We need an autonomous ride-on floor scrubber for supermarkets, schools and warehouses that can't fill their night cleaning shifts. Somebody drives a route once from the seat, and after that the machine repeats it alone. It should be a solid mid-priced product, and we plan on about 400 a year. It scrubs with one 508 mm disc brush, picks the water up behind itself, and gets within 100 mm of a wall on its right.

It has to carry a 110 kg driver and at least 55 litres of clean water. The dirty side should hold as much as the clean side, so that people drain and fill in one stop. I want 4 hours of scrubbing per charge from our 24 V, 50 A shelf chargers, 4 km/h when it runs alone, and short 5% ramps with driver and full tank. It must go through an 800 mm doorway, fit a goods lift 1.6 m deep and turn round in a 1.8 m aisle. Keep it under 1.35 m high so the driver sees over it, and under 320 kg with batteries but no water or driver.

These floors are smooth but wet, with detergent everywhere and rack posts to catch on. If the pick-up snags while nobody is aboard, it should let go and not bend. A brush should stay usable through 25 mm of bristle wear. People in front of or behind the machine must be able to stop it, it has to see both people and low things in its path, and a dead machine must be pushable. Cleaners should change the brush and the wiping edges without tools. Processes and suppliers are up to you.

---

**What one shift asks of the machine**

1. **Loads.** I budget 279 kg for the machine, 110 kg for the driver and 60 kg for water: 449 kg, or 4.4 kN. A 5% ramp takes 220 N, and rolling at an assumed 2% takes 88 N. At a 100 mm wheel radius that is 308 × 0.1 = 31 N m. I estimate 1.5 kN on the front wheel with a driver.

**Fitting 234 Ah between two wheels**

2. **Three wheels, with the front one driven and steered.** Two driven rear wheels could also turn on the spot. But a motor reaching 125 mm inward from each wheel's middle, 234 mm off centre, leaves 218 mm between them. Two 12 V blocks side by side need 357 mm. So the rear wheels run free and the batteries stand between them in a low well. The front wheel steers ±90°, so the machine turns about its rear axle.

3. **Batteries.** Two 12 V, 234 Ah AGM blocks in series give 24 V. At an estimated 47 A average and 80% discharge, 234 × 0.8 / 47 = 4.0 h at best, since lead batteries give less than their 20-hour rating at such a current. They weigh 123.5 kg of the 279.

4. **Traction.** A 400 W, 2,800 rpm motor with 21:1 planetary gearing turns the 200 mm tyre at 133 rpm, or 5 km/h. It gives 26 N m continuously and 73 N m at peak, so the ramp uses peak torque for a short time. The 4 N m spring brake holds 4 × 21 / 0.1 = 840 N at the tyre. Its latching hand release makes a dead machine pushable.

5. **Fork and kingpin.** One 8 mm S355 leg leaves the other side of the wheel open. With 1.5 kN acting 44 mm off centre and 700 N sideways at the floor, the leg sees about 205 MPa at its cable-clip hole. The C45 kingpin stands in two 30205 taper bearings. Braking at 840 N bends its 25 mm seat by 840 × 0.24 = 202 N m, or 131 MPa. The lower bearing takes about 840 × 287 / 40 = 6 kN, against 33 kN static.

**One shaft for driver and computer**

6. **Steering.** Twisting the standing tyre takes about 0.7 × 1,500 × 0.070 / 4 = 18 N m. A motor rated at 10 N m, with 20 N m at peak, would have almost no reserve straight on the kingpin. I put it round the handwheel's shaft, followed by a universal joint and a 44:11 chain, which gives 40 N m at the wheel. Its gear turns back freely, so the driver steers through it without a clutch. A multi-turn encoder reads the lower shaft, which makes two turns from lock to lock.

**Keeping brush and blades on the floor**

7. **Brush offset.** The brush sits 40 mm right of centre and reaches 8 mm past the frame. With the squeegee against the wall, the frame keeps about 86 mm for steering error; a centred brush would leave 46 mm. A 450 W motor and 15:1 gearbox turn the brush at 175 rpm.

8. **Floating lifts.** Deck and squeegee each hang on four 130 mm links, which keep them level. A slotted actuator eye lets each lie on the floor under its own weight. A rigid eye would make the actuator follow every dip. The deck weighs about 156 N; from its lowest point the actuator needs 156 × 159 / 50 = 496 N of its 1,500 N. The deck rises 50 mm and sinks 34 mm, 28 of it for bristle wear.

9. **Trailing squeegee.** The curved blades span 630 mm, 61 mm past the brush on each side. A squeegee fixed to the frame would miss water in bends, so this one swings ±15° about the brush's axis. Two hand knobs clamp it in slots open to the rear, and it should pull out at about 400 N.

**Two waters in one body**

10. **Tanks.** The recovery tub hangs inside the solution tank, so both share one outline under the seat. A two-part mould can't form both rooms, so the tub is a second moulding, welded in at its rim. Suction of 0.15 bar on the 400 × 375 mm mouth loads the lid with about 2.2 kN, besides the driver. The lid therefore has two ribs and four places where its skins fuse; the tub has a 7 mm wall with beads.

11. **Moulding scatter.** The tank's shrinkage strays by about 0.8%. Bosses for hinge, vacuum motor and controller are drilled in a jig after cooling. The steel rear panel has slots that point to the middle of its screw pattern.

**Seeing and stopping**

12. **Sensors.** The lower lidar scans 171 to 188 mm above the floor, through the slot between front guard and nose. The upper one looks down at 45° for lower things. Three depth cameras and three ordinary cameras cover front and sides. Stop buttons on the column and on the rear box open the contactor's coil circuit directly, which also drops the brake.

**How it is made at 400 a year**

- Frame, lifts, tower and covers: laser-cut, folded or rolled steel, welded where needed. Tabs, ribs and bends replace press tools. Bare hands reach the cut edges, so they are rounded before coating. Side plates of 4 × 86 mm carry 2.1 kN at mid-span with about 51 MPa.
- Tank, tub, lid, column and front cover: rotomoulded HDPE. Blow or injection moulds this large are hard to spread over 400 sets. The shapes need round edges, draft and routed openings.
- Kingpin, housing, axle, shafts and pins: turned C45.
- Brush shroud: spun aluminium. Brush hub: turned aluminium with a broached keyway.
- Pipes through the tank: sawn HDPE tube, which welds to the walls.
- Blades: NBR. The rear one is held by a latched stainless band, the front one by thumb screws. Cleaners grip this band and the front blade's stainless strap at each change, so their cut edges are rounded too, though they aren't coated.
- Bought: motors, gearboxes, wheels, bearings, chain, actuators, sensors, controllers, valves, brush, hoses and batteries.

**Cables and hoses**

- A 12 mm trunk runs under the floor plate between rear controller and column computer.
- The traction cable hangs in a 400 mm loop; full lock uses 350.
- The suction hose has 450 mm of free length; full swing uses 400.
- Battery leads, exhaust and lid wiring cross the solution in welded dry tubes.

**Order of assembly**

1. Weld and coat the frame; fit the lower lidar.
2. Shim the kingpin bearings, raise the wheel unit from below and bolt it up.
3. Fit sprocket, tower and lower shaft; slide the tower to tension the chain.
4. Add column, upper shaft, sensor head, console, handwheel and pedal.
5. Hang the squeegee.
6. Bolt down the finished tank, then hang the deck and the rear axle.
7. Fit front guard, lid, rear panel and hoses.
8. Slide in the batteries, strap them, close their door and twist on the brush.

For service, the battery door slides off after one knob and two screws, the brush untwists from three lugs, and the squeegee comes off its yoke with two knobs, still on its hose.

**Check against the brief**

- Brush 508 mm: met. Wall distance: met, about 81 of 100 mm with the squeegee straight. At full outward swing it is 98, so the tolerances of yoke and pivot have to be added up. There a caster lug touches first, so it is kept short: it reaches 356 mm from the brush's axis, and one of 365 would make the distance about 107.
- Driver, 110 kg: to be tested. By the sums above, fork, kingpin and side plates stay below yield, at 205 of 355, 131 of 305 and 51 of 235 MPa. Fatigue at the fork's clip hole and the kingpin's shoulder has to be worked out before release, and the moulded lid needs a load test.
- Clean water: about 60 L estimated, but only 54 L beside the larger tub below; to be measured.
- Equal dirty water: missed. The full switch trips at an estimated 50 L, to protect the vacuum motor. The tub needs about 5 L more. Its front could move 18 mm forward and its sides 10 mm outward, but these walls also rise past the full level, so the 5 L would cost about 6 L of clean water: 60 - 6 = 54 L, which is 1 L short. Both rooms have to be measured first, and if they hold no more than estimated, the tank's body must grow too.
- Four hours: missed, since the 4.0 h above counts on the full 20-hour rating. With traction, brush and vacuum all at rated current, 68 A, it is 2.8 h at best. The lead blocks already fill the well, so lithium ones must replace them and give 47 × 4 / 0.8 = 235 Ah at 47 A; their fit in the well, price and charging have to be worked out. The 47 A is an estimate, so the real draw must be measured before they are sized.
- Charger: socket and breaker suit 24 V and 50 A; whether the shelf chargers can charge lithium is to be checked.
- Speed: met, 5 km/h available for 4.
- Ramp: torque met for short climbs, 31 of 73 N m; tyre grip is to be tested, since the batteries sit slightly behind the rear axle and leave the front light without a driver.
- Doorway, 800 mm: met, 671 mm straight and about 695 with the squeegee swung.
- Lift: met, about 1.4 of 1.6 m. Height: met, about 1.2 of 1.35 m. Mass: met, 279 of 320 kg.
- Aisle: met, about 1.55 of 1.8 m with the squeegee swung.
- Bristle wear, 25 mm: met with 28 mm of travel, but after 25 mm of wear the shaft's end screw is only about 10 mm off the floor.
- Snag release: to be tested. The suction hose's rubber elbow is only pushed onto the squeegee, since a clamped one could still hold it in a snag. Trials must show that it slips off then, yet stays on in bends, where the hose has 50 mm to spare. The yoke's arms narrow to about 25 mm beside its legs, which is the place to watch.
- Stop buttons front and rear, pushing with the brake released, and tool-free changes: met. Detection of people and low things: to be tested.
- Stopping distance: not shown. Only the front wheel brakes, so its load without a driver and its grip on wet floor have to be worked out against the sensors' reach.
- Repeating a taught route: open. The software isn't in the model yet; from where the squeegee touches a wall, it may stray only 100 - 81 = 19 mm away before the brush misses its 100 mm.
- Water pick-up: to be tested, above all in bends too tight for the ±15° swing.
- Detergent and splashes: the sealing of traction motor, brake and encoder has still to be specified.
- Price: not costed; bought units and moulds have to be priced before release.
- Trade-offs: rounding the cut sheet edges costs one more pass, and a replacement lid needs its electrical contact set anew.

The model that follows doesn't have the lithium batteries and the larger tub yet. Both hold up its release.

design.py (build123d, millimetres) builds the pieces and their assembly, and ends with product, the parts list, where each made piece names the folder of its shop programs. Its other words: bodies: what moves as one, the first standing still; joins: how the copies of a body hold; joints: a tree, each at 0 in the pose drawn; stops: copies that meet at the end of a range; loops: pins that close a linkage; couples: gears, screws, belts and cables; rolls: how it runs on the floor; springs: their two ends; cables: drawn only; order: each copy with the way it comes from, and how far; show: about six seconds of the product at work; along: threaded on before the wire is fixed; carries: the load of its use; yearly: how many are made in a year; spec: the ratings, loads, sizes and flows of such a product; drives: what moves each axis; unit: two parts of one bought reducer or screw. Part 1 of 5:

FILE: design.py
"""Autonomous ride-on floor scrubber with a 508 mm disc brush.

x runs to the driver's left, y from the nose to the rear, z up from the floor. Outlines are lists of (u, v) or (u, v, corner radius).
"""
import functools
import math

from build123d import *


# ---- frame
HALF, LENGTH, FLOOR = 286, 1280, 300
FLOOR_T, SKIRT_T, SKIRT_LOW, NOSE_SEAM = 5, 4, 214, 215
UNDER, INSIDE = FLOOR - FLOOR_T, HALF - SKIRT_T
NOSE = dict(front=5, crown=460, corner=135, half=HALF)
GUARD = dict(front=20, crown=460, corner=185, half=INSIDE)
GUARD_LOW, GUARD_HIGH, GUARD_LEG, STRIP_LOW, STRIP_HIGH = 77, 135, 240, 70, 104
GUARD_HOLES = [(286, 243), (286, 224), (253, 243)]
SIDE_PLATE = [(NOSE_SEAM, FLOOR), (NOSE_SEAM, SKIRT_LOW), (946, SKIRT_LOW, 6), (1002, 66, 25), (1246, 50, 115), (LENGTH - 4, FLOOR)]
SIDE_EYES = [(428, 268, 24), (973, 243, 6), (1147, 156, 6)]
WELL_HALF, WELL_FRONT, WELL_FLOOR, WELL_RIM, WELL_END, WELL_LIP = 186, 1006, 180, 220, 1398, 16
TAB_Y, TAB_SIZE, TAB_HOLE = 1270, (22, 30), (8, 11)
COMB_HALF, COMB_T, COMB_TOP, COMB_TEETH, COMB_DROP = 50, 3, 234, (-36, 0, 36), 12
LIDAR_Y, LIDAR_GUARD_T, LIDAR_GUARD_HALF, TONGUE_LOW, GUSSET_T = 52, 3, 36, 146, 4  # the lower lidar and its guard stand behind the front guard
CROSS_Y, CROSS_SIZE, CROSS_WALL = 385, 40, 3
RIB_T, RIB_H, FRONT_RIB, REAR_RIB = 6, 36, (128, 272), (254, INSIDE)  # place and half length of the ribs that carry the kingpin
PEDAL_AT, PEDAL_TILT, PEDAL_HALF, PEDAL_PIVOT = (-211, 322), 12, 43, 13
MAT_HALF, MAT_FRONT, MAT_REAR, MAT_T, MAT_NOTCH = 234, 290, 588, 3, (PEDAL_AT[0] + PEDAL_HALF + 8, PEDAL_AT[1] + 26)
MAT_LINE = [(MAT_NOTCH[0], MAT_FRONT, 6), (MAT_HALF, MAT_FRONT, 15), (MAT_HALF, MAT_REAR, 15), (-MAT_HALF, MAT_REAR, 15), (-MAT_HALF, MAT_NOTCH[1], 6), (*MAT_NOTCH, 6)]
PEDAL_SPRING = dict(wire=1.3, outer=20, coils=4, free=40, fitted=30, at=-88)

# ---- rear axle
AXLE_Y, WHEEL_R, WHEEL_IN, WHEEL_W = 1158, 120, 194, 80
HANGER_X, HANGER_T, AXLE_D = 172, 6, 30
BEARING_BORE, BEARING_D, BEARING_W, SPACER_D, SPACER_L = 25, 52, 15, 32, 25  # 6205
SEAT_D = BEARING_BORE + 0.01  # k5
WHEEL_BEARINGS = [HANGER_X + 2 * HANGER_T + SPACER_L + k * (BEARING_W + SPACER_L) for k in (0, 1)]
AXLE_END = WHEEL_BEARINGS[1] + BEARING_W

# ---- steering and traction
STEER_Y, DRIVE_R, DRIVE_W = 193, 100, 70
FORK_T, FORK_BEND, FORK_TOP, FORK_LEG, FORK_HALF = 8, 15, 222, 40, 48
KING_FLANGE, KING_FLANGE_T, KING_PILOT, KING_TOP, KING_CIRCLE = 72, 10, 20, 330, 50
HOUSING_D, HOUSING_FLANGE, HOUSING_FLANGE_T, HOUSING_CIRCLE = 64, 106, 12, 86
TAPER_W, CUP_W = 16.25, 13  # 30205, whose bore, outside and cone width are those of the 6205
SHIM_D, SHIM_T = 35, 0.3  # DIN 988
KING_BEARINGS = [UNDER - 2 * BEARING_W - SPACER_L - SHIM_T, UNDER - BEARING_W]
CHAIN_PITCH, CHAIN_Z, BIG_TEETH, SMALL_TEETH = 9.525, 324, 44, 11  # ISO 06B
SHAFT_D, KEY_W, WHEEL_SEAT_D, SHAFT_PLAY = 19.05, 4.76, 16, 0.04  # 3/4 inch shaft and 3/16 inch key
RAKE, JOINT_Z, JOINT_GAP, YOKE_L, SHAFT_LOW = 26, 715, 24, 52, 312
# the rim leaves 28 for the fingers above a flat console
STEER_MOTOR_AT, STEER_MOTOR_L, HUB_AT, HUB_L, RIM_AT, RIM_R, RIM_D = 215, 64, 406, 22, 444, 146, 27
LOWER_KEYS = [(SHAFT_LOW - JOINT_Z + 16, 22), (-38, 22)]
UPPER_KEYS = [(38, 22), (STEER_MOTOR_AT + 32, 22)]
HUB_KEY = (HUB_AT + 12, 14)
TOWER_Y, TOWER_HALF, TOWER_T, TOWER_TOP, TOWER_LIP = 133, 92, 3, 985, 114
PILLOW_H, PILLOW_L, PILLOW_W, PILLOW_BOLTS, PILLOW_FOOT = 33.3, 127, 38, 95, 14  # UCP204-12
SHAFT_Y = TOWER_Y - PILLOW_H  # 50 links fit the distance from here to the kingpin
PILLOW_Z, ENCODER_Z = (385, 585), 630
BAR_T, FOOT_W, FOOT_FRONT, FOOT_REAR, NUT_BAR = 10, 28, 166, 250, (170, 30)  # tapped bars on the tower
STOP_R, STOP_HEAD, STOP_BLOCK = 50, 16, (30, 18, 14)  # the steering's hard stop; the blocks' foot, height and top
TAKE_UP = (-4, 2)  # tower and column slide so far in the floor plate's slots, to tension the chain
TRACTION_RATIO, BRUSH_RATIO = 21, 15

# ---- deck, lifts and squeegee
DECK_AT, BRUSH_D, SHROUD_R, SHROUD_TOP, SHROUD_LOW, SHROUD_T = (-40, 748), 508, 260, 110, 72, 2
BRISTLE_H, BLOCK_TOP, HUB_D, HUB_CUP, HUB_TOP, HUB_FLOOR, HUB_LOW, HUB_BOSS, OUTPUT_D = 40, 62, 150, 116, 88, 74, 42, 44, 20
DRAIN_D, NOZZLE_TIP = 12, HUB_TOP - 6  # the nozzle ends inside the hub's cup, whose drains lie at its wall, where the spin throws the water
LUG_CIRCLE, LUG_D, LUG_HEAD, LUG_L, LUG_TWIST = 132, 10, 16, 10, 24  # the brush twists onto three lugs
SIGHT_SLOT, SIGHT_SLOT_W = [(-155, -76), (-155, -14)], 20
CHEEK, CHEEK_T = 70, 5
GEAR_HALF, MOTOR_AT = 42, (-10, 166)
LINK_L, LINK_T, LINK_R, LINK_GAP, LINK_DROP, LINK_TOP = 130, 6, 11, 50, 25, 257
LINK_RUN = math.sqrt(LINK_L ** 2 - LINK_DROP ** 2)
PIN_D, PIN_HOLE, PIN_HALF, BUSH_D, CLIP_AT, CLIP_D, CLIP_T = 11.9, 12.2, 82, 14, 77.4, 9, 1.1
RAM_EYE, RAM_PLAY = 10.3, 1.4  # half the width of an actuator's eye, and its end play with both spacers between the cheeks
CLOSE_HOLE = 12  # H7: the squeegee's link pins have little play, so that the drag can't tip its blades off the floor
DECK_PINS, SQUEEGEE_PINS, DECK_LIFT, SQUEEGEE_LIFT = -90 - LINK_RUN, 84, 50, 44
DECK_SINK, SQUEEGEE_SINK = 34, 16  # travel below the floor: 28 of bristle wear, or 9 of blade bend and wear, and the rest for dips
PIVOT_D, PIVOT_BOSS, PIVOT_T, WASHER_T, PIVOT_PLAY, SWING, SWING_STOP, PEG_D, PEG_L = 100, 50, 5, 3, 0.6, 15, 75, 10, 14
CARRIER_TOP = UNDER - WASHER_T - PIVOT_PLAY
YOKE_Z, YOKE_T, YOKE_R, YOKE_ANGLE, KNOB_R, YOKE_LEG = 167, 5, 274, 50, 303, 60
PLATE_IN, PLATE_OUT, PLATE_LOW, PLATE_T, TIP_ANGLE, ROLLER_R, CASTER_AT = 275, 321, 68, 6, 103, 315, (342, 66)
RAIL_LOW, RAIL_T, BLADE_T, BLADE_TOP, STRAP_T, BAND_T, STRAP_LOW = 26, 5, 3, 66, 1.5, 0.8, 34  # the rear strap is a band, which bends round the blade
REAR_RAIL, FRONT_RAIL, FRONT_SHIFT, PORT_R = 307, 294, -14, 296
REAR_CLAMPS, FRONT_CLAMPS, CLAMP_Z = range(-99, 100, 33), range(-96, 97, 48), 50
LATCH_ANGLE, LATCH_HALF, BLADE_PIN = 83, 7, (5, 12)

# ---- tank body, recovery tub and seat lid
TANK_HALF, TANK_FRONT, TANK_REAR, TANK_WALL, TANK_TOP = 278, 540, 1275, 6, 1092
TANK_SECTION = [(TANK_HALF, 200), (TANK_HALF, 800, 900), (264, 972, 70), (170, 1078, 45), (0, TANK_TOP + 3, 600)]
PARTING, PARTING_CORNER = [(TANK_FRONT - 40, 735), (748, 778, 260), (1000, 922, 330), (1168, 957)], 20
EDGE_OUT, EDGE_IN, TANK_EDGE = 6, 2, 10  # the least radii of a moulding's edges, outside and in its room; those of the tank
DRAFT = 2  # on the cores that form the tank's pockets
LEAN, LEAN_FROM = 4, 620
OUTER_ARC = [(650, 324, 14), (790, 505, 650), (1110, 680, 900), (1240, 772, 14), (1240, 324, 14)]
INNER_ARC = [(826, 342, 14), (965, 468, 500), (1175, 580, 88), (1224, 480, 60), (1224, 342, 14)]
STEP, STEP_RUN = 4, 11
BAY_TOP, BAY_FRONT = 624, 950
BAY = [(-208, 200, 20), (238, 200, 20), (238, BAY_TOP, 20), (-208, BAY_TOP, 20)]
PANEL, PANEL_SINK, PANEL_RUN = [(-232, 674, 8), (107, 674, 8), (107, 1064, 8), (-144, 1064, 8), (-232, 962, 30)], 3, 7
PANEL_HOLES = [(100, 1054), (-138, 1054), (100, 877), (-225, 877), (100, 683), (-61, 683), (-225, 683)]
PANEL_SLOT, SHRINK_SCATTER = 7, 0.008  # the width of the panel's slots (ISO 273 coarse), and how far the tank's shrinkage strays each way
BOSS_PIN, BOSS_BORE, BOSS_DEPTH = (6, 18), 9, 13  # a drilled boss for an M6 insert: the mould's pin, across and long, then the drill and its depth
MOTOR_ROOM, MOTOR_FLOOR, MOTOR_MOUTH = [(-210, 698, 20), (85, 698, 20), (85, 886, 40), (-210, 886, 40)], 1087, 1262
HOSE_ROOM, HOSE_FLOOR = [(125, 345, 14), (249, 345, 30), (249, 880, 14), (192, 880, 14), (172, 858, 16), (125, 858, 14)], 1195
SHELF_X, SHELF_Y, SHELF_Z, FILL_AT = 125, 1199, 976, (180, 1226)
TUB_HALF, TUB_FRONT, TUB_LOW, TUB_WALL, TUB_R = 236, 622, 365, 7, 26
TUB_GAP, TUB_CLEAR = 3, 8  # the weld's gap round the tub's rim, and the tub's room inside the tank, for shrinkage
TUB_REAR = MOTOR_FLOOR - 27  # clear of the inserts' bosses
TUB_FOLD, BEAD_R, BEAD_DEPTH, RING_BEADS, REAR_BEAD = (700, 24), 24, 16, (455, 545, 700), 875  # a step in the floor and beads in the walls bear the vacuum
TUB_MOUTH, GASKET_W = (-200, 200, 658, TUB_REAR - 27), 18
VACUUM_AT, SUCTION_AT, DRAIN_AT, PIPE_D = (0, 792), (156, 820), (190, TUB_LOW + 27), 38
EXHAUST_AT, HORN_L, DUCT_D, MUFFLER_AT, MUFFLER_L = (-54, 40), 80, 56, (-50, 979), 130
CONDUIT_AT, CONDUIT_D, CONDUIT_LOW, CONDUIT_TOP, SLEEVE_D = (-168, 1180), 42, 614, 708, 14
BOSS_DROP, BOSS_THREAD, INSERT_FLANGE, LOW_AT, FULL_AT = 18, 18, 3, (-105, 335), (-90, 685)
VALVE_AT, SIGHT_AT, SIGHT_OUTLET, SIGHT_D, SIGHT_LOW, SIGHT_TOP = (-248, 780, 242), (-246, 1292), 1225, 18, 272, 996
CONTACT_AT, FLOAT_AT, FLOAT_D, FLOAT_SEAT, CAGE_L = (-31, 1000), (-143, -7), 60, 34, 98
LID_GAP, LID_WALL, SEAT_Z = 3, 4, 815
LID_END_GAP = 12  # behind the lid, for the shrinkage of lid and tank
CONTACT_D, CONTACT_T, CONTACT_STEM, CONTACT_LEAF = 32, 1.5, 30, 3  # the lid's contact; its leaves stand so high when the lid is shut
CONTACT_OUT = LID_END_GAP - 2 * CONTACT_T - CONTACT_LEAF
LID_RIBS, LID_RIB, KISS_OFFS = (885, 965), (180, 12, 40), [(x, 725) for x in (-135, -45, 45, 135)]  # under the lid, against the vacuum; a rib's half length, half width and depth
BACK_FOOT, BACK_LEAN, LID_WING, LID_FALL = 826, 15, 55, 0.075
SEAT_PAD, BACK_PAD, CUSHION_T = [(186, 568, 45), (186, 745, 20)], [(186, 28, 32), (168, 186, 90), (138, 238, 32)], 22
HINGE_Y, HINGE_Z, HINGE_HALF, HINGE_LEAF, HINGE_PITCH, PAD_T, PAD_RUN, LID_OPEN = 531.5, 743, 140, 46, 64, 4, 6, 78.3

# ---- rear covers
COVER_T = 2
BOX_X, BOX_HALF, BOX_LOW, BOX_TOP, BOX_REAR = -31, 104, 822, 1046, 1350
BEACON_AT, REAR_STOP_AT, START_Z = (0, 1304), (-98, 1304), 938
DOOR_Y, DOOR_HALF, DOOR_EAR, DOOR_LOW, DOOR_TOP, LATCH_Z = LENGTH + 1, 203, 214, 140, 622, 598
LATCH_HOLE = 16  # under the knob: the door stands on the frame, and its catch hangs on the moulded tank
HOOD_HALF, HOOD_LOW, HOOD_TOP, HOOD_REAR, HOOD_SLOPE = 188.2, 174, 540, 1406, 15
BATTERY, BATTERY_Y, BATTERY_STRAP_Y, POST_Y = (178, 386, 345), 1010.5, 1250, 1300  # BCI group 921
POST_X, POST_D, POST_H, STRAP_PAD = 50, 18, 14, 3
STRAP_HALF, STRAP_LIP = 20, (3, 1)  # the battery strap; how far its pad's lips reach over its edges
FAN_Y, FAN_SIZE, FAN_T, FAN_PITCH = 1304, 60, 25, 50

# ---- column
COLUMN_HALF, HEAD_HALF, COLUMN_REAR, HEAD_TOP, COLUMN_WALL, COVER_WALL = 152, 249, 276, 1106, 5, 4
CONSOLE_Y, CONSOLE_RUN, CONSOLE, CONSOLE_MOUTH = 212, 178, (228, 12, 180), (221, 28, 160)
SEAM, SEAM_GAP = [(FLOOR, 164), (440, 164), (580, 148), (685, 130), (790, 119), (905, 119), (970, 132), (1064, 132)], 1
# the front cover's rows: height; half width and place of its flat middle; its crease; half width and depth of its side
COVER = [(FLOOR + 1, 30, 11, 130, 34, 158, 48), (500, 30, 5, 137, 25, 162, 45), (582, 30, 4, 138, 24, 163, 42), (678, 50, 42, 97, 54, 155, 26), (835, 62, 46, 97, 56, 154, 22),
         (903, 64, 46, 99, 57, 155, 22), (970, 64, 46, 146, 73, 250, 22), (1004, 64, 46, 152, 77, 252, 22), (1064, 90, 105, 150, 108, 226, 22)]
COVER_BLEND, COLUMN_MOUTH, COVER_MOUTH, ACCESS_MOUTH = 16, (116, 1025), (110, 297, 1024), (82, 450, 770)
SENSOR_SLOT = [(58, 838, 26), (58, 1003, 40), (86, 1064, 12), (86, 1100, 12)]
BEZEL = [(46, 840), (46, 1004, 20), (106, 1064, 4), (131, 1064)]
SIDE_CAMERA, FRONT_CAMERA_Z, DEPTH_CAMERA_Z, FRONT_STOP_AT, LAMP_AT = (197, 1032), 972, 909, (-205, 187.5), (207, 1080)
DISH_R, DISH_DEPTH, DISH_RUN = 17, 5, 8
BROW = [(90, 1000), (159, HEAD_TOP)]
BOARD_AT, BOARD_SIZE, BOARD_GAP = (-100, 66), (110, 56), 16


# ======================================================================== modelling helpers
ADD, CUT, KEEP = Mode.ADD, Mode.SUBTRACT, Mode.INTERSECT
PX, NX, PY, NY, PZ, NZ = (1, 0, 0), (-1, 0, 0), (0, 1, 0), (0, -1, 0), (0, 0, 1), (0, 0, -1)
PLANES = {"x": Plane.YZ, "y": Plane.XZ, "z": Plane.XY}
WAYS = {"x": Vector(PX), "y": Vector(PY), "z": Vector(PZ)}
SIDES = (1, -1)


def sin(degrees):
    return math.sin(math.radians(degrees))


def cos(degrees):
    return math.cos(math.radians(degrees))


def tan(degrees):
    return math.tan(math.radians(degrees))


def polar(r, degrees):
    """A place r from the origin, turned from the rear toward the left."""
    return r * sin(degrees), r * cos(degrees)


def along(rows, u, column=1):
    """The value at u on the straight lines between rows."""
    a, b = next(((a, b) for a, b in zip(rows, rows[1:]) if u <= b[0]), rows[-2:])
    return a[column] + (b[column] - a[column]) * (u - a[0]) / (b[0] - a[0])


def mirrored(points):
    """A half outline and its mirror image about u = 0."""
    return [*points, *((-p[0], *p[1:]) for p in reversed(points) if p[0])]


def rectangle(u0, u1, v0, v1, r=0):
    return [(u0, v0, r), (u1, v0, r), (u1, v1, r), (u0, v1, r)]


def corners(points):
    """For each corner of a closed outline: where its rounding starts, its middle, and where it ends."""
    out = []
    for before, here, after in zip([points[-1], *points], points, [*points[1:], points[0]]):
        p, r = Vector(here[:2]), here[2] if len(here) > 2 else 0
        a, b = (Vector(before[:2]) - p).normalized(), (Vector(after[:2]) - p).normalized()
        half = math.acos(max(-1, min(1, a.dot(b)))) / 2
        run = r / math.tan(half) if r > 0 else 0
        out.append((p + a * run, p + (a + b).normalized() * (r / math.sin(half) - r), p + b * run) if run > 1e-6 else (p, p, p))
    return out


def wire(bends):
    edges = []
    for (a, m, b), (c, _, _) in zip(bends, [*bends[1:], bends[0]]):
        edges += [Edge.make_three_point_arc(a, m, b)] if (a - b).length > 1e-6 else []
        edges += [Edge.make_line(b, c)] if (b - c).length > 1e-6 else []
    return Wire(edges)


def outline(points):
    return Face(wire(corners(points)))


def shifted(points, d, closed=False):
    """The line through the points, moved d to its left; the roundings keep their centres."""
    out, n = [], len(points)
    for k, here in enumerate(points):
        p, r = Vector(here[:2]), here[2] if len(here) > 2 else 0
        a = (p - Vector(points[k - 1][:2])).normalized() if k or closed else None
        b = (Vector(points[(k + 1) % n][:2]) - p).normalized() if k < n - 1 or closed else a
        a = a or b
        q = p + Vector(-a.Y - b.Y, a.X + b.X) * (d / (1 + a.dot(b)))
        turn = a.cross(b).Z
        out.append((q.X, q.Y, max(r - math.copysign(1, turn) * d, 0) if abs(turn) > 1e-9 else 0))
    return out


def inset(points, d):
    """A closed outline, d further in."""
    area = sum(a[0] * b[1] - a[1] * b[0] for a, b in zip(points, [*points[1:], points[0]]))
    return shifted(points, math.copysign(1, area) * d, closed=True) if d else points


def strip(path, t):
    """The section of bent sheet: one face follows the path, and the metal lies t to its left."""
    return [*path, *reversed(shifted(path, t))]


def slab(points, axis, start, end):
    """An outline (y, z), (x, z) or (x, y), drawn out along x, y or z."""
    face = PLANES[axis] * (points if isinstance(points, Face) else outline(points))
    return Solid.extrude(Pos(WAYS[axis] * start) * face, WAYS[axis] * (end - start))


def prism(points, axis, start, end, mode=ADD):
    """Extrudes an outline in the part being built."""
    face = PLANES[axis] * (points if isinstance(points, Face) else outline(points))
    extrude(Pos(WAYS[axis] * start) * face, end - start, dir=WAYS[axis], mode=mode)


def block(x0, x1, y0, y1, z0, z1, r=0, mode=ADD):
    prism(rectangle(x0, x1, y0, y1, r), "z", z0, z1, mode)


def pocket(points, axis, floor, mouth, r, wall=0, draft=0, level=0):
    """The body of a moulded pocket with its floor rounded by r, grown by wall. With draft, it has its outline at level and narrows toward the floor."""
    floor -= math.copysign(wall, mouth - floor)
    if draft:
        inward = WAYS[axis] * (floor - mouth)
        rim = Pos(WAYS[axis] * mouth) * (PLANES[axis] * outline(inset(points, -wall - abs(mouth - level) * tan(draft))))
        body = Solid.extrude_taper(rim if rim.normal_at().dot(inward) > 0 else -rim, inward, draft)
    else:
        body = slab(inset(points, -wall), axis, floor, mouth)
    return body.fillet(r + wall, [e for e in body.edges() if abs(e.center().dot(WAYS[axis]) - floor) < 1e-3])


def seat(point, way=PZ):
    """A place whose z axis points the given way."""
    return Plane(point, z_dir=way).location


def spun(profile, place=Location(), mode=ADD):
    """Revolves a profile (r, z) about the z axis of a place."""
    revolve(place * (Plane.XZ * outline(profile)), Axis(place.position, Plane(place).z_dir), mode=mode)


def rod(d, point, way, length, mode=ADD):
    add(Solid.make_cylinder(d / 2, length, Plane(point, z_dir=way)), mode=mode)


def holes(d, places, depth, start=1):
    """Holes that go depth into the work under each place."""
    add([place * Solid.make_cylinder(d / 2, depth + start, Plane((0, 0, -depth))) for place in places], mode=CUT)


def slots(d, places, start, end, depth):
    """Slots along y, from start to end about each place, through a plate that lies depth above it."""
    add([Pos(place.position) * slab(rectangle(-d / 2, d / 2, start - d / 2, end + d / 2, d / 2 - 0.01), "z", 0, depth) for place in places], mode=CUT)


def lifted(places, by):
    return [place * Pos(0, 0, by) for place in places]


def behind(places, wall):
    """The far side of a panel, facing away from it."""
    return [place * Pos(0, 0, -wall) * Rot(180, 0, 0) for place in places]


def on_circle(d, count, z=0, start=0, way=PZ):
    """Places on a bolt circle about the z axis."""
    return [seat((*polar(d / 2, start + 360 * k / count), z), way) for k in range(count)]


def under(frame, places):
    return [frame * place for place in places]


def arc_band(r0, r1, half_angle, y=0):
    """A piece of a ring, centred on the rear."""
    inner, outer = ([Vector(polar(r, a)) + Vector(0, y) for a in (-half_angle, 0, half_angle)] for r in (r0, r1))
    return Face(Wire([Edge.make_three_point_arc(*inner), Edge.make_line(inner[2], outer[2]), Edge.make_three_point_arc(*outer[::-1]), Edge.make_line(outer[0], inner[0])]))


def tube(points, radii, count, ways=None):
    """A hose along a smooth curve; radii gives (outside, bore) at each of its count + 1 rings."""
    path = Edge.make_spline([Vector(q) for q in points], ways and [Vector(w) for w in ways])
    frames = [Plane(path @ (k / count), x_dir=Vector(PX) - (t := path % (k / count)) * t.X, z_dir=t) for k in range(count + 1)]
    rings = [[Edge.make_circle(r, frame) for r in radii(k)] for k, frame in enumerate(frames)]
    walls = [Face.make_surface_from_curves(a[j], b[j]) for j in (0, 1) for a, b in zip(rings, rings[1:])]
    return Solid(Shell([*walls, *(Face(Wire([ring[0]]), [Wire([ring[1]])]) for ring in (rings[0], rings[-1]))])).fix()


def bristles(path, flare, top, low, thick=5):
    """A curtain of tufts that hangs from a path and splays out toward the floor."""
    count = round(path.length / 7)
    spots = [(path @ (k / count), (path % (k / count)).cross(Vector(PZ))) for k in range(count + 1)]

    def rim(z, out):
        front = [q + n * (out + thick - 1.5 * (k % 2)) for k, (q, n) in enumerate(spots)]
        return Wire.make_polygon([q + Vector(0, 0, z) for q in front + [q + n * out for q, n in spots[::-1][:-1:2] + spots[:1]]])

    return Solid.make_loft([rim(low, flare), rim(top, 0)], ruled=True)


def edges_at(part, test):
    return [e for e in part.edges() if test(e.position_at(0.5), e.tangent_at(0.5))]


def soften(part, r, where=lambda middle: True):
    """Rounds the sharp edges of a moulding, or of its room."""
    normals = {}
    for face in part.faces():
        for edge in face.edges():
            normals.setdefault(edge, []).append(face.normal_at(edge @ 0.5))
    fillet([edge for edge, pair in normals.items() if len(pair) == 2 and pair[0].get_angle(pair[1]) > 40 and where(edge @ 0.5)], r)


def piece(make):
    """Each piece is built once, however many copies it has."""
    return functools.cache(make)


# ======================================================================== frames of the sub-assemblies, and the places of their screws
def rear_y(z):
    return TANK_REAR - max(z - LEAN_FROM, 0) * tan(LEAN)


def nose(front, crown, corner, half, end):
    """The plan of a rounded nose, from the right side round to the left; short flats lie between its rolled arcs."""
    cx = half - corner
    cy = front + crown - math.sqrt((crown - corner) ** 2 - cx ** 2)
    a = math.degrees(math.asin(cx / (crown - corner)))
    return mirrored([(half, end), (half, cy - corner * tan((90 - a) / 2), corner - 3), (crown * tan(a / 2), front, crown - 14)])[::-1]


def radial(r, angle, z, y=0, out=1):
    x1, y1 = polar(1, angle)
    return seat((r * x1, r * y1 + y, z), (out * x1, out * y1, 0))


STEER, DECK, AXLE = Pos(0, STEER_Y, 0), Pos(*DECK_AT, 0), Pos(0, AXLE_Y, WHEEL_R)
DRIVE = STEER * Pos(0, 0, DRIVE_R) * Rot(0, 90, 0)
UPRIGHT = Pos(0, SHAFT_Y, JOINT_Z)
RAKED = UPRIGHT * Rot(-RAKE, 0, 0)
DESK = Pos(0, CONSOLE_Y, HEAD_TOP) * Rot(-RAKE, 0, 0)
BACK = Pos(0, TANK_REAR - PANEL_SINK, LEAN_FROM) * Rot(LEAN, 0, 0) * Pos(0, 0, -LEAN_FROM)
BACKREST = Pos(0, BACK_FOOT, SEAT_Z) * Rot(90 - BACK_LEAN, 0, 0)
BRUSH_MOTOR = DECK * Pos(GEAR_HALF, *MOTOR_AT) * Rot(0, 90, 0)
VACUUM = Pos(VACUUM_AT[0], MOTOR_FLOOR, VACUUM_AT[1]) * Rot(-90, 0, 0)
PEDAL = Pos(*PEDAL_AT, FLOOR)
LIDAR_UP = Pos(0, 76, 1034) * Rot(45, 0, 0)
LIDAR_LOW = Pos(0, LIDAR_Y, 193) * Rot(0, 180, 0)
ROOF = Pos(0, TANK_REAR, BAY_TOP) * Rot(DRAFT, 0, 0) * Pos(0, -TANK_REAR, -INSERT_FLANGE)  # the faces of the inserts in the battery bay's roof
WHEELS = [AXLE * Rot(0, 90 * s, 0) for s in SIDES]
NOSE_PLAN, GUARD_PLAN = nose(**NOSE, end=NOSE_SEAM), nose(**GUARD, end=GUARD_LEG)
SHAFT_ON_DESK = (DESK.inverse() * RAKED).position.Y

GUARD_SCREWS = [seat((s * HALF, y, z), (s, 0, 0)) for s in SIDES for y, z in GUARD_HOLES]
STRIP_HOLES = [seat((m.X, m.Y, 91), (b - a).cross(Vector(PZ))) for a, m, b in corners(GUARD_PLAN)[1:-1]] + [seat((s * INSIDE, GUARD_LEG - 9, 91), (s, 0, 0)) for s in SIDES]
KEEPER_HOLES = [(y, 30) for y in (-30, 30)]
KEEPER_BOLTS = [seat((s * HANGER_X, AXLE_Y + y, WHEEL_R + z), (-s, 0, 0)) for s in SIDES for y, z in KEEPER_HOLES]
HOUSING_HOLES = on_circle(HOUSING_CIRCLE, 4, FLOOR, 45)
KING_HOLES = on_circle(KING_CIRCLE, 4, FORK_TOP - FORK_T, 45, NZ)
DRIVE_HOLES = on_circle(108, 6, FORK_LEG + FORK_T + 6, 30)
BRAKE_HOLES, COUNTER_HOLES = on_circle(68, 3, 118), on_circle(38, 2, 121, 90)
FOOT_X, FOOT_TAPS = TOWER_HALF + FOOT_W / 2, (FOOT_FRONT + 10, FOOT_REAR - 10)
TOWER_BOLTS = [seat((s * FOOT_X, y, UNDER), NZ) for s in SIDES for y in FOOT_TAPS]
COLUMN_SCREWS = [seat((s * 138, y, UNDER), NZ) for s in SIDES for y in (190, 240)]
TANK_BOLTS = [seat((s * x, y, UNDER), NZ) for s in SIDES for x, y in ((190, 650), (252, 1022))]
PEDAL_HOLES = [seat((x, -178, 3)) for x in (-30, 30)] + [seat((0, -140, 3))]
PIVOT_HOLES = on_circle(30, 3, FLOOR)
SWING_PIN = DECK * seat((0, SWING_STOP, FLOOR), NZ)
LIDAR_FOOT_SCREWS = [seat((s * 18, y, UNDER - LIDAR_GUARD_T), NZ) for s in SIDES for y in (102, 119)]
CROWN_R, CROWN_X = NOSE_PLAN[2][2], abs(corners(NOSE_PLAN)[2][2].X)
COMB_SCREWS = [Pos(s * CROWN_X, 0, 0) * radial(CROWN_R + COMB_T, 180 - s * 5, 224, NOSE["front"] + CROWN_R) for s in SIDES]
TAB_SCREWS = [seat((s * (INSIDE - TAB_HOLE[0]), TAB_Y + SKIRT_T / 2, UNDER - TAB_HOLE[1]), PY) for s in SIDES]
BEZEL_SCREW, DOOR_SCREW = seat((0, BEZEL[0][0], 852), NY), seat((-196, DOOR_Y + COVER_T, 450), PY)
# the traction cable's two clips, on the fork's leg and under the cross member; each holds it CLIP_REACH beside its screw
CLIP_REACH = (13, 7)
CABLE_CLIPS = [STEER * Plane((FORK_LEG + FORK_T, -CLIP_REACH[0], 188), PY, PX).location, Plane((-30, CROSS_Y, UNDER - CROSS_SIZE), PY, NZ).location]
LIDAR_BACK = [seat((s * 22, 33, -26), PY) for s in SIDES]
LIDAR_SIDE = [seat((-33, y, -30), NX) for y in (-16, 16)]
CAMERA_SIDE = [seat((-33, 0, z), NX) for z in (-8, 8)]
DEPTH_SIDE = [seat((-33, 0, z), NX) for z in (-25, 25)]
FRONT_CAMERA, DEPTH_CAMERA = Pos(0, 62, FRONT_CAMERA_Z), Pos(0, 66, DEPTH_CAMERA_Z)
SENSOR_SCREWS = under(LIDAR_UP, LIDAR_SIDE) + under(FRONT_CAMERA, CAMERA_SIDE) + under(DEPTH_CAMERA, DEPTH_SIDE)
BRACKET_SCREWS = [seat((-68, TOWER_Y - 3, z), NY) for z in (868, 950)]
PILLOW_HOLES = [seat((s * PILLOW_BOLTS / 2, PILLOW_H - PILLOW_FOOT, 0), NY) for s in SIDES]
PILLOWS, ENCODER = [Pos(0, SHAFT_Y, z) for z in PILLOW_Z], Pos(0, SHAFT_Y, ENCODER_Z)
ENCODER_HOLES = [seat((s * 38, PILLOW_H - 4, 0), NY) for s in SIDES]
MOTOR_PLATE_SCREWS = [seat((s * TOWER_HALF, y, STEER_MOTOR_AT - 22), (s, 0, 0)) for s in SIDES for y in (-28, 28)]
STEER_MOTOR_HOLES = [seat((s * 58, y, STEER_MOTOR_AT + 6)) for s in SIDES for y in (-25, 25)]
COMPUTER, AMPLIFIER = (Pos(0, TOWER_Y + TOWER_T, z) * Rot(-90, 0, 0) for z in (485, 682))
COMPUTER_HOLES = [seat((s * 70, y, 3)) for s in SIDES for y in (-74, 74)]
AMPLIFIER_HOLES = [seat((s * 62, y, 3)) for s in SIDES for y in (-22, 22)]
HORN = seat((58, TOWER_Y, 775), NY)
ACCESS_SCREWS = [seat((s * 104, COLUMN_REAR + COVER_T, z), PY) for s in SIDES for z in (420, 800)]
COVER_SCREWS = [seat((s * x, along(SEAM, z) + COLUMN_WALL, z), PY) for s in SIDES for x, z in ((124, 370), (124, 850), (180, 1044))]
DRIVER_HOLES = [seat((place.position.X, COLUMN_REAR, place.position.Z), PY) for place in COVER_SCREWS if place.position.Z < 900]
CONSOLE_HOLES = [seat((x, y, COVER_T)) for x in (-200, 0, 200) for y in (CONSOLE[1] + 9, CONSOLE[2] - 9)]
# the screen and the buttons are flush, and key and knob stand outside the handwheel's sweep
SCREEN, SCREEN_WINDOW = Pos(183, 95, COVER_T), (34, 51)
SCREEN_HOLES = [seat((s * 22, y, 0)) for s in SIDES for y in (-57, 57)]
BUTTONS = [Pos(x, y, COVER_T) for x, y in ((-170, 142), (-202, 110), (-202, 78), (-170, 110))]
KEY_SWITCH, FLOW_KNOB = Pos(-202, 46, COVER_T), Pos(-202, 142, COVER_T)
TOP_BEARING, TOP_BEARING_HOLES = Pos(0, SHAFT_ON_DESK, 0), [seat((s * 30, 0, COVER_T)) for s in SIDES]
BOARD = Pos(*BOARD_AT, -BOARD_GAP - 1.6)
BOARD_HOLES = [(s * (BOARD_SIZE[0] / 2 - 5), t * (BOARD_SIZE[1] / 2 - 5)) for s in SIDES for t in SIDES]
BOARD_PLUGS = [(0, -16), *((x, 18) for x in range(-35, 36, 14))]
LEVEL_LAMPS = [(x, 0) for x in (-12, 12)]
BROW_WAY = Vector(0, BROW[0][1] - BROW[1][1], BROW[1][0] - BROW[0][0]).normalized()
LAMPS = [seat((s * LAMP_AT[0], along([q[::-1] for q in BROW], LAMP_AT[1]), LAMP_AT[1]), BROW_WAY) for s in SIDES]
SIDE_CAMERAS = [seat((s * (HEAD_HALF - DISH_DEPTH), *SIDE_CAMERA), (s, 0, 0)) for s in SIDES]
SIDE_DEPTHS = [Pos(s * (COLUMN_HALF - 12), 183, 916) * Rot(0, 90 * s, 0) for s in SIDES]
SIDE_DEPTH_HOLES = [seat((0, y, 3)) for y in (-27, 27)]
AERIAL = Pos(-COLUMN_HALF, 141, 789) * Rot(0, -90, 0)
AERIAL_HOLES = [seat((x, 0, 3)) for x in (-41, 41)]
FRONT_STOP, REAR_STOP = Pos(*FRONT_STOP_AT, HEAD_TOP), Pos(*REAR_STOP_AT, BOX_TOP)
START, BEACON = seat((BOX_X, BOX_REAR, START_Z), PY), Pos(*BEACON_AT, BOX_TOP)
CASSETTES = [Pos(BOX_X + s * BOX_HALF, BOX_REAR, 954) * Rot(0, 90 - 90 * s, 0) for s in SIDES]
CASSETTE_HOLES = [seat((-12, 3, z), PY) for z in (-25, 25)]
PANEL_SCREWS = [seat((x, COVER_T, z), PY) for x, z in PANEL_HOLES]
TANK_HINGE = [seat((k * HINGE_PITCH, TANK_FRONT - PAD_T, HINGE_Z - 34), NY) for k in range(-2, 3)]
LID_HINGE = [seat(((k + 0.5) * HINGE_PITCH, TANK_FRONT - PAD_T, HINGE_Z + 30), NY) for k in range(-2, 2)]
VACUUM_HOLES = on_circle(162, 3, 7, -90)
CONTROLLER = Pos(-143, MOTOR_FLOOR, 768) * Rot(-90, 0, 0)
CONTROLLER_HOLES = [seat((s * 44, y, 3)) for s in SIDES for y in (-46, 46)]
CONTACTOR, BREAKERS, SOCKET = (ROOF * Pos(x, y, 0) * Rot(180, 0, 0) for x, y in ((-70, 1200), (45, 1200), (-168, 1248)))
FAN, FAN_HOLES = Pos(BOX_X, FAN_Y, BOX_LOW + COVER_T), [seat((s * FAN_PITCH / 2, t * FAN_PITCH / 2, -COVER_T), NZ) for s in SIDES for t in SIDES]
SOCKET_HOLES = [seat((s * 9.55, 0, 16)) for s in SIDES]  # SB50
FOOT_HOLES = [seat((s * 36, 0, 3)) for s in SIDES]
CATCH_SCREWS = [ROOF * seat((s * 18, 1252, -3), NZ) for s in SIDES]
LATCH = seat((0, DOOR_Y + COVER_T, LATCH_Z), PY)
HOOD_SCREWS = [seat((s * HOOD_HALF, 1345, 200), (s, 0, 0)) for s in SIDES]
BATTERY_SCREWS = [seat((s * 197, BATTERY_STRAP_Y, FLOOR + COVER_T)) for s in SIDES]
BATTERIES = [Pos(s * (BATTERY[0] / 2 + 0.5), BATTERY_Y, WELL_FLOOR) for s in SIDES]
POSTS = [battery * Pos(s * POST_X, POST_Y - BATTERY_Y, BATTERY[2]) for battery in BATTERIES for s in SIDES]  # from left to right
SOLENOID_SCREWS = [seat((-HALF, 630, z), NX) for z in (224, 240)]
VALVE_PORT, SIGHT_PORT = seat((*VALVE_AT[:2], FLOOR), NZ), seat((SIGHT_AT[0], SIGHT_OUTLET, FLOOR), NZ)
CONDUIT, DUCT = Pos(*CONDUIT_AT, CONDUIT_TOP), Pos(VACUUM_AT[0] + EXHAUST_AT[0], MOTOR_FLOOR + EXHAUST_AT[1], CONDUIT_TOP)
LOW_PORT = seat((LOW_AT[0], BAY_FRONT, LOW_AT[1]), PY)
FULL_PORT = Pos(*FULL_AT, along(PARTING, FULL_AT[1])) * Rot(math.degrees(math.atan2(PARTING[1][1] - PARTING[0][1], PARTING[1][0] - PARTING[0][0])), 0, 0) * seat((0, 0, LID_GAP), NZ)
FILL_PORT = Pos(0, TANK_REAR, SHELF_Z) * Rot(-DRAFT, 0, 0) * Pos(FILL_AT[0], FILL_AT[1] - TANK_REAR, 0)
INTAKE_PORT, SUCTION_PORT, DRAIN_PORT = (Pos(x, y, z) * Rot(-90, 0, 0) for (x, z), y in ((VACUUM_AT, MOTOR_FLOOR), (SUCTION_AT, HOSE_FLOOR), (DRAIN_AT, BAY_FRONT)))
HOSE_CLIP = Pos(211, HOSE_FLOOR, 688) * Rot(-90, 0, 0)
CONTACTS = [seat((CONTACT_AT[0], PARTING[-1][0], CONTACT_AT[1]), NY), seat((CONTACT_AT[0], PARTING[-1][0] - LID_END_GAP, CONTACT_AT[1]), PY)]
SIGHT_CLIP = Pos(SIGHT_AT[0], rear_y(806), 806) * Rot(LEAN - 90, 0, 0)
SEAT_SWITCH = Pos(0, 670, SEAT_Z)
SEAT_PEGS = [seat((s * 85, y, SEAT_Z)) for s in SIDES for y in (610, 715)]
BACK_PEGS = [seat((s * 85, y, LID_WING * (85 / TANK_HALF) ** 2 * (1 - 1.5 * y / 400))) for s in SIDES for y in (100, 200)]
GEAR_BOLTS = [seat((s * 30, t * 30, SHROUD_TOP - SHROUD_T), NZ) for s in SIDES for t in SIDES]
BRUSH_MOTOR_HOLES = on_circle(100, 4, 6, 45)
BRUSH_LUGS, HUB_DRAINS = on_circle(LUG_CIRCLE, 3, BLOCK_TOP, way=NZ), on_circle(HUB_CUP - DRAIN_D - 1, 3, HUB_FLOOR, 60)
SKIRT_HOLES = [radial(SHROUD_R, 45 * k + 5, 91) for k in range(8)]
NOZZLE = Pos(-52, 0, SHROUD_TOP + CHEEK_T)
PLATE_TOP = PLATE_LOW + PLATE_T
KNOBS = [Pos(*polar(KNOB_R, s * YOKE_ANGLE), PLATE_TOP + YOKE_T) for s in SIDES]
ROLLERS = [Pos(*polar(ROLLER_R, s * TIP_ANGLE), PLATE_TOP) for s in SIDES]
CASTERS = [Pos(*polar(CASTER_AT[0], s * CASTER_AT[1]), PLATE_LOW) for s in SIDES]
CLAMP_STACK, BAND_R = RAIL_T + BLADE_T + STRAP_T, REAR_RAIL + RAIL_T + BLADE_T
BLADE_PINS = [radial(REAR_RAIL + CLAMP_STACK, a, CLAMP_Z) for a in REAR_CLAMPS]
FRONT_SCREWS = [radial(FRONT_RAIL + RAIL_T - CLAMP_STACK, a, CLAMP_Z, FRONT_SHIFT, -1) for a in FRONT_CLAMPS]
# holes in the floor plate for hoses and cables: x, y, diameter
HARNESS_HOLE, HOSE_HOLE, CABLE_HOLES = (-150, 978, 46), (150, 976, 52), [(-74, 238, 22), (74, 238, 22), (-62, 112, 22)]
FLOOR_HOLES = [HOSE_HOLE, HARNESS_HOLE, *CABLE_HOLES, (PEDAL_AT[0], PEDAL_AT[1] - 40, 12), (*VALVE_AT[:2], 32), (SIGHT_AT[0], SIGHT_OUTLET, 26), (*MUFFLER_AT, 40)]
TOWER_EYE, TOWER_EYES = 30, [seat((52, TOWER_Y, 905), NY), seat((-58, TOWER_Y, 775), NY)]

# self-clinching nuts on the far side of thin sheet: thread and places
CLINCH_HOLE = {4: 5.4, 6: 8.7}
MOTOR_PLATE_T = 4
CLINCHES = {
    "Guard nut": (6, behind(GUARD_SCREWS, 2 * SKIRT_T)),
    "Tower nut": (6, behind(BRACKET_SCREWS, 3 + TOWER_T) + behind([HORN], TOWER_T) + behind(ACCESS_SCREWS, COVER_T + COLUMN_WALL + TOWER_T)),
    "Computer nut": (4, behind(under(ENCODER, ENCODER_HOLES), 4 + TOWER_T) + behind(under(COMPUTER, COMPUTER_HOLES) + under(AMPLIFIER, AMPLIFIER_HOLES), 3 + TOWER_T)),
    "Motor plate nut": (6, under(RAKED, behind(MOTOR_PLATE_SCREWS, TOWER_T + MOTOR_PLATE_T) + behind(STEER_MOTOR_HOLES, 6 + MOTOR_PLATE_T))),
    "Cassette nut": (4, behind([place * hole for place in CASSETTES for hole in CASSETTE_HOLES], 3 + COVER_T)),
    "Latch nut": (6, behind([LATCH], COVER_T + 3)),
}

# a lift's four pins: fixed upper, fixed lower, moving upper, moving lower
PINS = [(0, LINK_TOP), (0, LINK_TOP - LINK_GAP), (LINK_RUN, LINK_TOP - LINK_DROP), (LINK_RUN, LINK_TOP - LINK_GAP - LINK_DROP)]
LIFTS = {"deck": DECK * Pos(0, DECK_PINS, 0), "squeegee": DECK * Pos(0, SQUEEGEE_PINS, 0)}
LINK_TILT = math.degrees(math.asin(LINK_DROP / LINK_L))
RAM_TILT = math.degrees(math.atan2(LINK_GAP + LINK_DROP, LINK_RUN))


def ram_length(lift):
    return math.hypot(math.sqrt(LINK_L ** 2 - (LINK_DROP - lift) ** 2), LINK_GAP + LINK_DROP - lift)


# ======================================================================== moulded bodies; with a wall, each gives the room inside it
def parting(lift=0):
    """The line on which the lid meets the tank, raised by lift."""
    return shifted([*PARTING[:-1], (LENGTH + 40, along(PARTING, LENGTH + 40))], lift)


def under_parting(lift=0):
    line = parting(lift)
    return [*line, (line[-1][0], 100), (line[0][0], 100)]


def lid_seam(ahead=0):
    """The tank's top, and the face behind the lid, or one so far ahead of it."""
    rear = PARTING[-1][0] - ahead
    return [*PARTING[1:-1], (rear, along(PARTING, rear), PARTING_CORNER), (rear, 1200)]


def raised(points, axis, foot, rise, run, wall=0):
    """A low pad with sloping edges; its outline lies on the face, and it reaches as far into it as it stands out."""
    creep = wall * math.tan(math.atan(abs(rise) / run) / 2)
    rims = [Pos(WAYS[axis] * (foot + k * rise)) * (PLANES[axis] * wire(corners(inset(points, k * run + creep)))) for k in (-1, 1)]
    return Solid.make_loft(rims, ruled=True)


def hinge_pad(low, high, wall):
    return raised(rectangle(-HINGE_HALF - 20, HINGE_HALF + 20, low, high, 12), "y", TANK_FRONT + wall, -PAD_T, PAD_RUN, wall)

@piece
def tank_skin(wall=0):
    side = [(TANK_FRONT + 72, 205), (TANK_FRONT, 690, 200), (TANK_FRONT, along(PARTING, TANK_FRONT)), *lid_seam(), (rear_y(1200), 1200), (TANK_REAR, LEAN_FROM, 500), (TANK_REAR, 205)]
    half, shelf = TANK_HALF - wall, rectangle(SHELF_X, 400, SHELF_Z, 1200, 14)
    with BuildPart() as p:
        prism(inset(mirrored(TANK_SECTION), wall), "y", TANK_FRONT - 20, LENGTH)
        prism(inset(side, wall), "x", -HALF, HALF, KEEP)
        fillet(edges_at(p, lambda c, t: c.Y < 640 and abs(c.X) > half - 0.1 and abs(t.Z) > 0.8), 85 - wall)
        fillet(edges_at(p, lambda c, t: c.Y > 1220 and abs(t.Y) < 0.3 and (abs(c.X) > 100 or c.Z > 1000)), 18 - wall)
        split(bisect_by=Plane.XY.offset(FLOOR + wall))
        fillet(p.faces().sort_by(Axis.Z)[0].edges(), 12 - wall)
        soften(p, TANK_EDGE - wall)
        for plan, floor in ((BAY, BAY_FRONT), (HOSE_ROOM, HOSE_FLOOR), (shelf, SHELF_Y)):
            add(pocket(plan, "y", floor, LENGTH + 20, 8, wall, DRAFT, TANK_REAR), mode=CUT)
        soften(p, TANK_EDGE - wall)
        add(BACK * raised(inset(PANEL, -1 - PANEL_RUN), "y", PANEL_SINK - wall, -PANEL_SINK, PANEL_RUN, -wall), mode=CUT)
        add(pocket(MOTOR_ROOM, "y", MOTOR_FLOOR, LENGTH + 20, 10, wall, DRAFT, MOTOR_MOUTH), mode=CUT)
        soften(p, TANK_EDGE - wall, lambda c: -220 < c.X < 96 and 688 < c.Z < 895)
        # the two arcs on each flank both stand out, so that a two-part mould lets go
        for s in SIDES:
            for k, arc in enumerate((OUTER_ARC, INNER_ARC)):
                add(raised(arc, "x", s * (half + k * STEP), s * STEP, STEP_RUN, wall))
        add(hinge_pad(HINGE_Z - HINGE_LEAF - 14, HINGE_Z - 12, wall))
        # pins in the mould form a blind boss for each insert; the melt lies a little thicker on them, and fills the corners at their roots
        for d, places in TANK_INSERTS.values():
            for place in places:
                pin, length = BOSS_PIN if place in DRILLED_BOSSES else (1.5 * d, 2.75 * d)
                r, deep = pin / 2 + 1.05 * wall, length + 1.05 * wall
                root = [(r + wall + 3, 2), (r, -1 - wall)] if wall else [(r, 2)]
                spun([(0, 2), *root, (r, -deep, r), (0, -deep)], place, CUT)
        if wall:
            x, z = PANEL_HOLES[5]
            add(BACK * slab(rectangle(x - 7.5, x + 7.5, -18.5, 8, 6), "z", z, z + 12), mode=CUT)  # this boss fuses with the motor room's wall
    return p.part


@piece
def seat_form(wall=0):
    """All that lies under the seat and behind the backrest, whose wings curve forward at the sides."""
    def profile(x):
        wing = LID_WING * (x / TANK_HALF) ** 2
        path = [(TANK_FRONT - 60, SEAT_Z), (BACK_FOOT - wing, SEAT_Z, 110 + wing), (BACK_FOOT + 400 * tan(BACK_LEAN) + wing / 2, SEAT_Z + 400)]
        return Pos(x, 0, 0) * (Plane.YZ * wire(corners(inset([*path, (1300, path[-1][1]), (1300, 700), (path[0][0], 700)], wall))))

    return Solid.make_loft([profile(x) for x in (-300, 0, 300)])


@piece
def lid_skin(wall=0):
    rear = PARTING[-1][0] - LID_END_GAP
    section = Pos(0, rear + 60, 60 * LID_FALL - 10) * (Plane.XZ * outline(inset(mirrored(TANK_SECTION), wall + 1)))
    with BuildPart() as p:
        add(Solid.extrude(section, Vector(0, -750, -750 * LID_FALL)))
        add(seat_form(wall), mode=KEEP)
        block(-HALF, HALF, TANK_FRONT + wall, LENGTH, 710, 1200, mode=KEEP)
        fillet(edges_at(p, lambda c, t: c.Y < TANK_FRONT + wall + 1 and abs(t.Z) > 0.9), 84 - wall)
        rim = edges_at(p, lambda c, t: c.Z > SEAT_Z - wall - 1 and c.Y < 930 and c.Y - (c.Z - SEAT_Z) * tan(BACK_LEAN) < BACK_FOOT + wall + 14 and (abs(c.X) > 170 or c.Z > 1020 or c.Y < TANK_FRONT + wall + 1))
        fillet(rim, 24 - wall)
        prism(inset([PARTING[0], *lid_seam(LID_END_GAP - LID_GAP), (1400, 1200), (1400, 100), (PARTING[0][0], 100)], -LID_GAP - wall), "x", -HALF, HALF, CUT)
        long, wide, deep = LID_RIB
        for y in LID_RIBS:
            crest = along(PARTING, y) + deep
            add(pocket(centred(long, y - wide, y + wide, wide - 1), "z", crest, crest - 2 * deep, 8, wall, 5, crest), mode=CUT)
        soften(p, EDGE_IN if wall else EDGE_OUT)
        cone = shifted([(0, 0), (10, 0, 8), (10 + 50 * tan(15), -50)], wall)
        for x, y in KISS_OFFS:
            spun([*cone, (0, cone[-1][1])], Pos(x, y, SEAT_Z - 1.75 * LID_WALL), CUT)
            if wall:
                rod(22, (x, y, SEAT_Z), NZ, 2 * LID_WALL, CUT)  # where the two walls fuse
        soften(p, EDGE_IN if wall else EDGE_OUT, lambda c: c.Z < 800 and any(math.dist((c.X, c.Y), at) < 30 for at in KISS_OFFS))
        add(hinge_pad(HINGE_Z + 14, HINGE_Z + HINGE_LEAF + 3, wall))
    return p.part


@piece
def column_skin(wall=0):
    rear_top = (CONSOLE_Y + CONSOLE_RUN, HEAD_TOP - CONSOLE_RUN * tan(RAKE))
    # the back of the head has a narrow flat, on which it lies for routing
    side = [(40, 200), (40, 1000), BROW[0], (*BROW[1], 24), (CONSOLE_Y, HEAD_TOP, 40), (*rear_top, 21), (rear_top[0], 982, 21), (345, 958, 60), (COLUMN_REAR, 916, 50), (COLUMN_REAR, 200)]
    front = [(COLUMN_HALF, 190), (COLUMN_HALF, 900, 40), (HEAD_HALF, 968, 40), (HEAD_HALF, 1200)]
    with BuildPart() as p:
        prism(inset(side, wall), "x", -HALF, HALF)
        prism(inset(mirrored(front), wall), "y", 0, 500, KEEP)
        fillet(edges_at(p, lambda c, t: abs(c.X) > 100 and c.Z > 250 and (c.Y > 265 or c.Z > 1020) and abs(t.Y) < 0.999 + (c.Z > 1020)), 20 - wall)
        seam = [(y, z, 120) for z, y in SEAM[1:-1]]
        prism(inset([(SEAM[0][1], FLOOR), *seam, (SEAM[-1][1], 1200), (500, 1200), (500, FLOOR)], wall), "x", -HALF, HALF, KEEP)
        for s in SIDES:
            add(pocket([(268, 1004, 8), (375, 942, 8), (290, 885, 8), (222, 962, 8)], "x", s * 212, s * HALF, 4, wall), mode=CUT)
            add(pocket(rectangle(146, 220, 892, 940, 8), "x", s * (COLUMN_HALF - 12), s * HALF, 4, wall), mode=CUT)
            dish = shifted([(0, -DISH_DEPTH), (DISH_R, -DISH_DEPTH), (DISH_R + 2 * DISH_RUN, DISH_DEPTH)], -wall)
            spun([(0, DISH_DEPTH), *dish], seat((s * HEAD_HALF, *SIDE_CAMERA), (s, 0, 0)), CUT)
        soften(p, EDGE_IN if wall else EDGE_OUT)
    return p.part


def cover_ring(z):
    """The front cover's section at height z; its facets are blended from row to row."""
    near = [z + COVER_BLEND * k / 8 for k in range(-8, 9)]
    weights = [9 - abs(k) for k in range(-8, 9)]
    value = lambda rows, column: sum(w * along(rows, u, column) for u, w in zip(near, weights)) / sum(weights)
    x0, y0, x1, y1, x2, deep = (value(COVER, k) for k in range(1, 7))
    back = value(SEAM, 1) - SEAM_GAP
    return [[Vector(q.X, q.Y, z) for q in bend] for bend in corners(mirrored([(x0, y0, 60), (x1, y1, 36), (x2, back - deep, 11), (x2 + 0.5, back, 9)]))]


@piece
def cover_skin(wall=0):
    def ring(z, depth, flat):
        here, above, below = cover_ring(z), cover_ring(z + 1), cover_ring(z - 1)
        out = []
        for k, (a, m, b) in enumerate(here):
            ways = (a - here[k - 1][2], b - a, here[(k + 1) % len(here)][0] - b)
            moved = [q - way.cross(up - down).normalized() * depth for q, way, up, down in zip((a, m, b), ways, above[k], below[k])]
            out.append([Vector(q.X, q.Y, flat or q.Z) for q in moved])
        return wire(out)

    bevel, count = 1.2 if wall else 2.5, 84
    low, top = COVER[0][0] + wall + bevel, COVER[-1][0] - wall - bevel
    high = top + wall / 2
    rings = [ring(low + (high - low) * k / count, wall, {0: low, count: top}.get(k)) for k in range(count + 1)]
    ends = [ring(low - bevel, wall + bevel, low - bevel), ring(high + bevel, wall + bevel, top + bevel)]
    flanks = [Shell.make_loft(rings), Shell.make_loft([ends[0], rings[0]], ruled=True), Shell.make_loft([rings[-1], ends[1]], ruled=True)]
    with BuildPart() as p:
        add(Solid(Shell([*(face for flank in flanks for face in flank.faces()), *map(Face, ends)])).fix())
    return p.part


@piece
def tub_skin(wall=0):
    step, chin, (fold, rise) = BAY_TOP + TUB_CLEAR, BAY_FRONT - TANK_WALL - TUB_CLEAR, TUB_FOLD
    side = [(TUB_FRONT, TUB_LOW + rise, 28), (fold, TUB_LOW + rise, 28), (fold + rise, TUB_LOW, 28), (chin, TUB_LOW, 28), (chin, step, 20), (TUB_REAR, step, 28), (TUB_REAR, 1100), (TUB_FRONT, 1100)]
    out = BEAD_R - BEAD_DEPTH
    with BuildPart() as p:
        prism(inset(side, wall), "x", wall - TUB_HALF, TUB_HALF - wall)
        fillet(edges_at(p, lambda c, t: abs(c.X) > 200 and c.Z < 1050), TUB_R - wall)
        prism(under_parting(-wall), "x", -HALF, HALF, KEEP)
        for z in RING_BEADS:
            way = Pos(0, 0, z) * wire(corners(inset(centred(TUB_HALF, TUB_FRONT, chin if z < step else TUB_REAR, TUB_R), -out)))
            add(Solid.sweep(Face(Wire.make_circle(BEAD_R + wall, Plane(way @ 0, x_dir=PZ, z_dir=way % 0))), way), mode=CUT)
        rod(2 * (BEAD_R + wall), (-HALF, TUB_REAR + out, REAR_BEAD), PX, 2 * HALF, CUT)
        soften(p, EDGE_IN if wall else TUB_WALL + EDGE_IN)
    return p.part


# ======================================================================== the frame
def bend(t):
    """The outside radius of a brake bend in sheet of thickness t."""
    return t + (t if t < 6 else 1.25 * t)


def channel(half, web, rim, t):
    """The section of a U: half its outside width, the outside of its web, and the level of its rims."""
    path = [(-half, rim), (-half, web, bend(t)), (half, web, bend(t)), (half, rim)]
    return strip(path if rim > web else path[::-1], t)


def cross_holes(d, points, reach=CHEEK):
    holes(d, [seat((reach, y, z), PX) for y, z in points], 2 * reach + 1)


def clinch_holes(name, t, frame=Location()):
    d, places = CLINCHES[name]
    holes(CLINCH_HOLE[d], under(frame.inverse(), places), t)


@piece
def make_floor_plate():
    bay = WELL_HALF - SKIRT_T
    with BuildPart() as p:
        prism([*shifted(NOSE_PLAN, SKIRT_T)[1:-1], (INSIDE, LENGTH), (bay, LENGTH), (bay, WELL_FRONT + SKIRT_T), (-bay, WELL_FRONT + SKIRT_T), (-bay, LENGTH), (-INSIDE, LENGTH)], "z", UNDER, FLOOR)
        for x, y, d in [(0, STEER_Y, 46), *FLOOR_HOLES]:
            rod(d, (x, y, UNDER), PZ, FLOOR_T, CUT)
        for d, places in ((9, under(STEER, HOUSING_HOLES)), (SPUN_SIZES[8][1] + 2, TANK_BOLTS), (6.6, under(DECK, PIVOT_HOLES)), (PEG_D, lifted([SWING_PIN], FLOOR_T)),
                          (5, under(PEDAL, PEDAL_HOLES) + LIDAR_FOOT_SCREWS + BATTERY_SCREWS)):
            holes(d, places, 10)
        slots(9, TOWER_BOLTS, *TAKE_UP, FLOOR_T)
        slots(6.6, COLUMN_SCREWS, *TAKE_UP, FLOOR_T)
        for place in under(DECK, PIVOT_HOLES):
            spun([(0, 0), (6.72, 0), (3.3, -3.42), (0, -3.42)], place, CUT)
    return p.part


@piece
def make_nose_band():
    with BuildPart() as p:
        prism(strip(NOSE_PLAN, SKIRT_T), "z", SKIRT_LOW, FLOOR)
        holes(4, COMB_SCREWS, COMB_T + SKIRT_T + 1)
    return p.part


@piece
def make_lidar_comb():
    """Its teeth keep things off the lower lidar's case."""
    with BuildPart() as p:
        prism(strip(shifted(NOSE_PLAN, -COMB_T), COMB_T), "z", SKIRT_LOW - COMB_DROP, COMB_TOP)
        teeth = [q for x in COMB_TEETH for q in ((x - 4, SKIRT_LOW, 2), (x - 4, SKIRT_LOW - COMB_DROP, 3), (x + 4, SKIRT_LOW - COMB_DROP, 3), (x + 4, SKIRT_LOW, 2))]
        prism([(-COMB_HALF, SKIRT_LOW, 4), *teeth, (COMB_HALF, SKIRT_LOW, 4), (COMB_HALF, COMB_TOP, 4), (-COMB_HALF, COMB_TOP, 4)], "y", 0, 20, KEEP)
        holes(4.5, COMB_SCREWS, COMB_T + 1)
    return p.part


@piece
def make_corner_tab():
    wide, high = TAB_SIZE
    with BuildPart() as p:
        prism([(0, 0), (-wide, 0), (-wide, -8, 4), (-8, -high, 4), (0, -high)], "y", -SKIRT_T / 2, SKIRT_T / 2)
        rod(5, (-TAB_HOLE[0], -SKIRT_T, -TAB_HOLE[1]), PY, 2 * SKIRT_T, CUT)
    return p.part
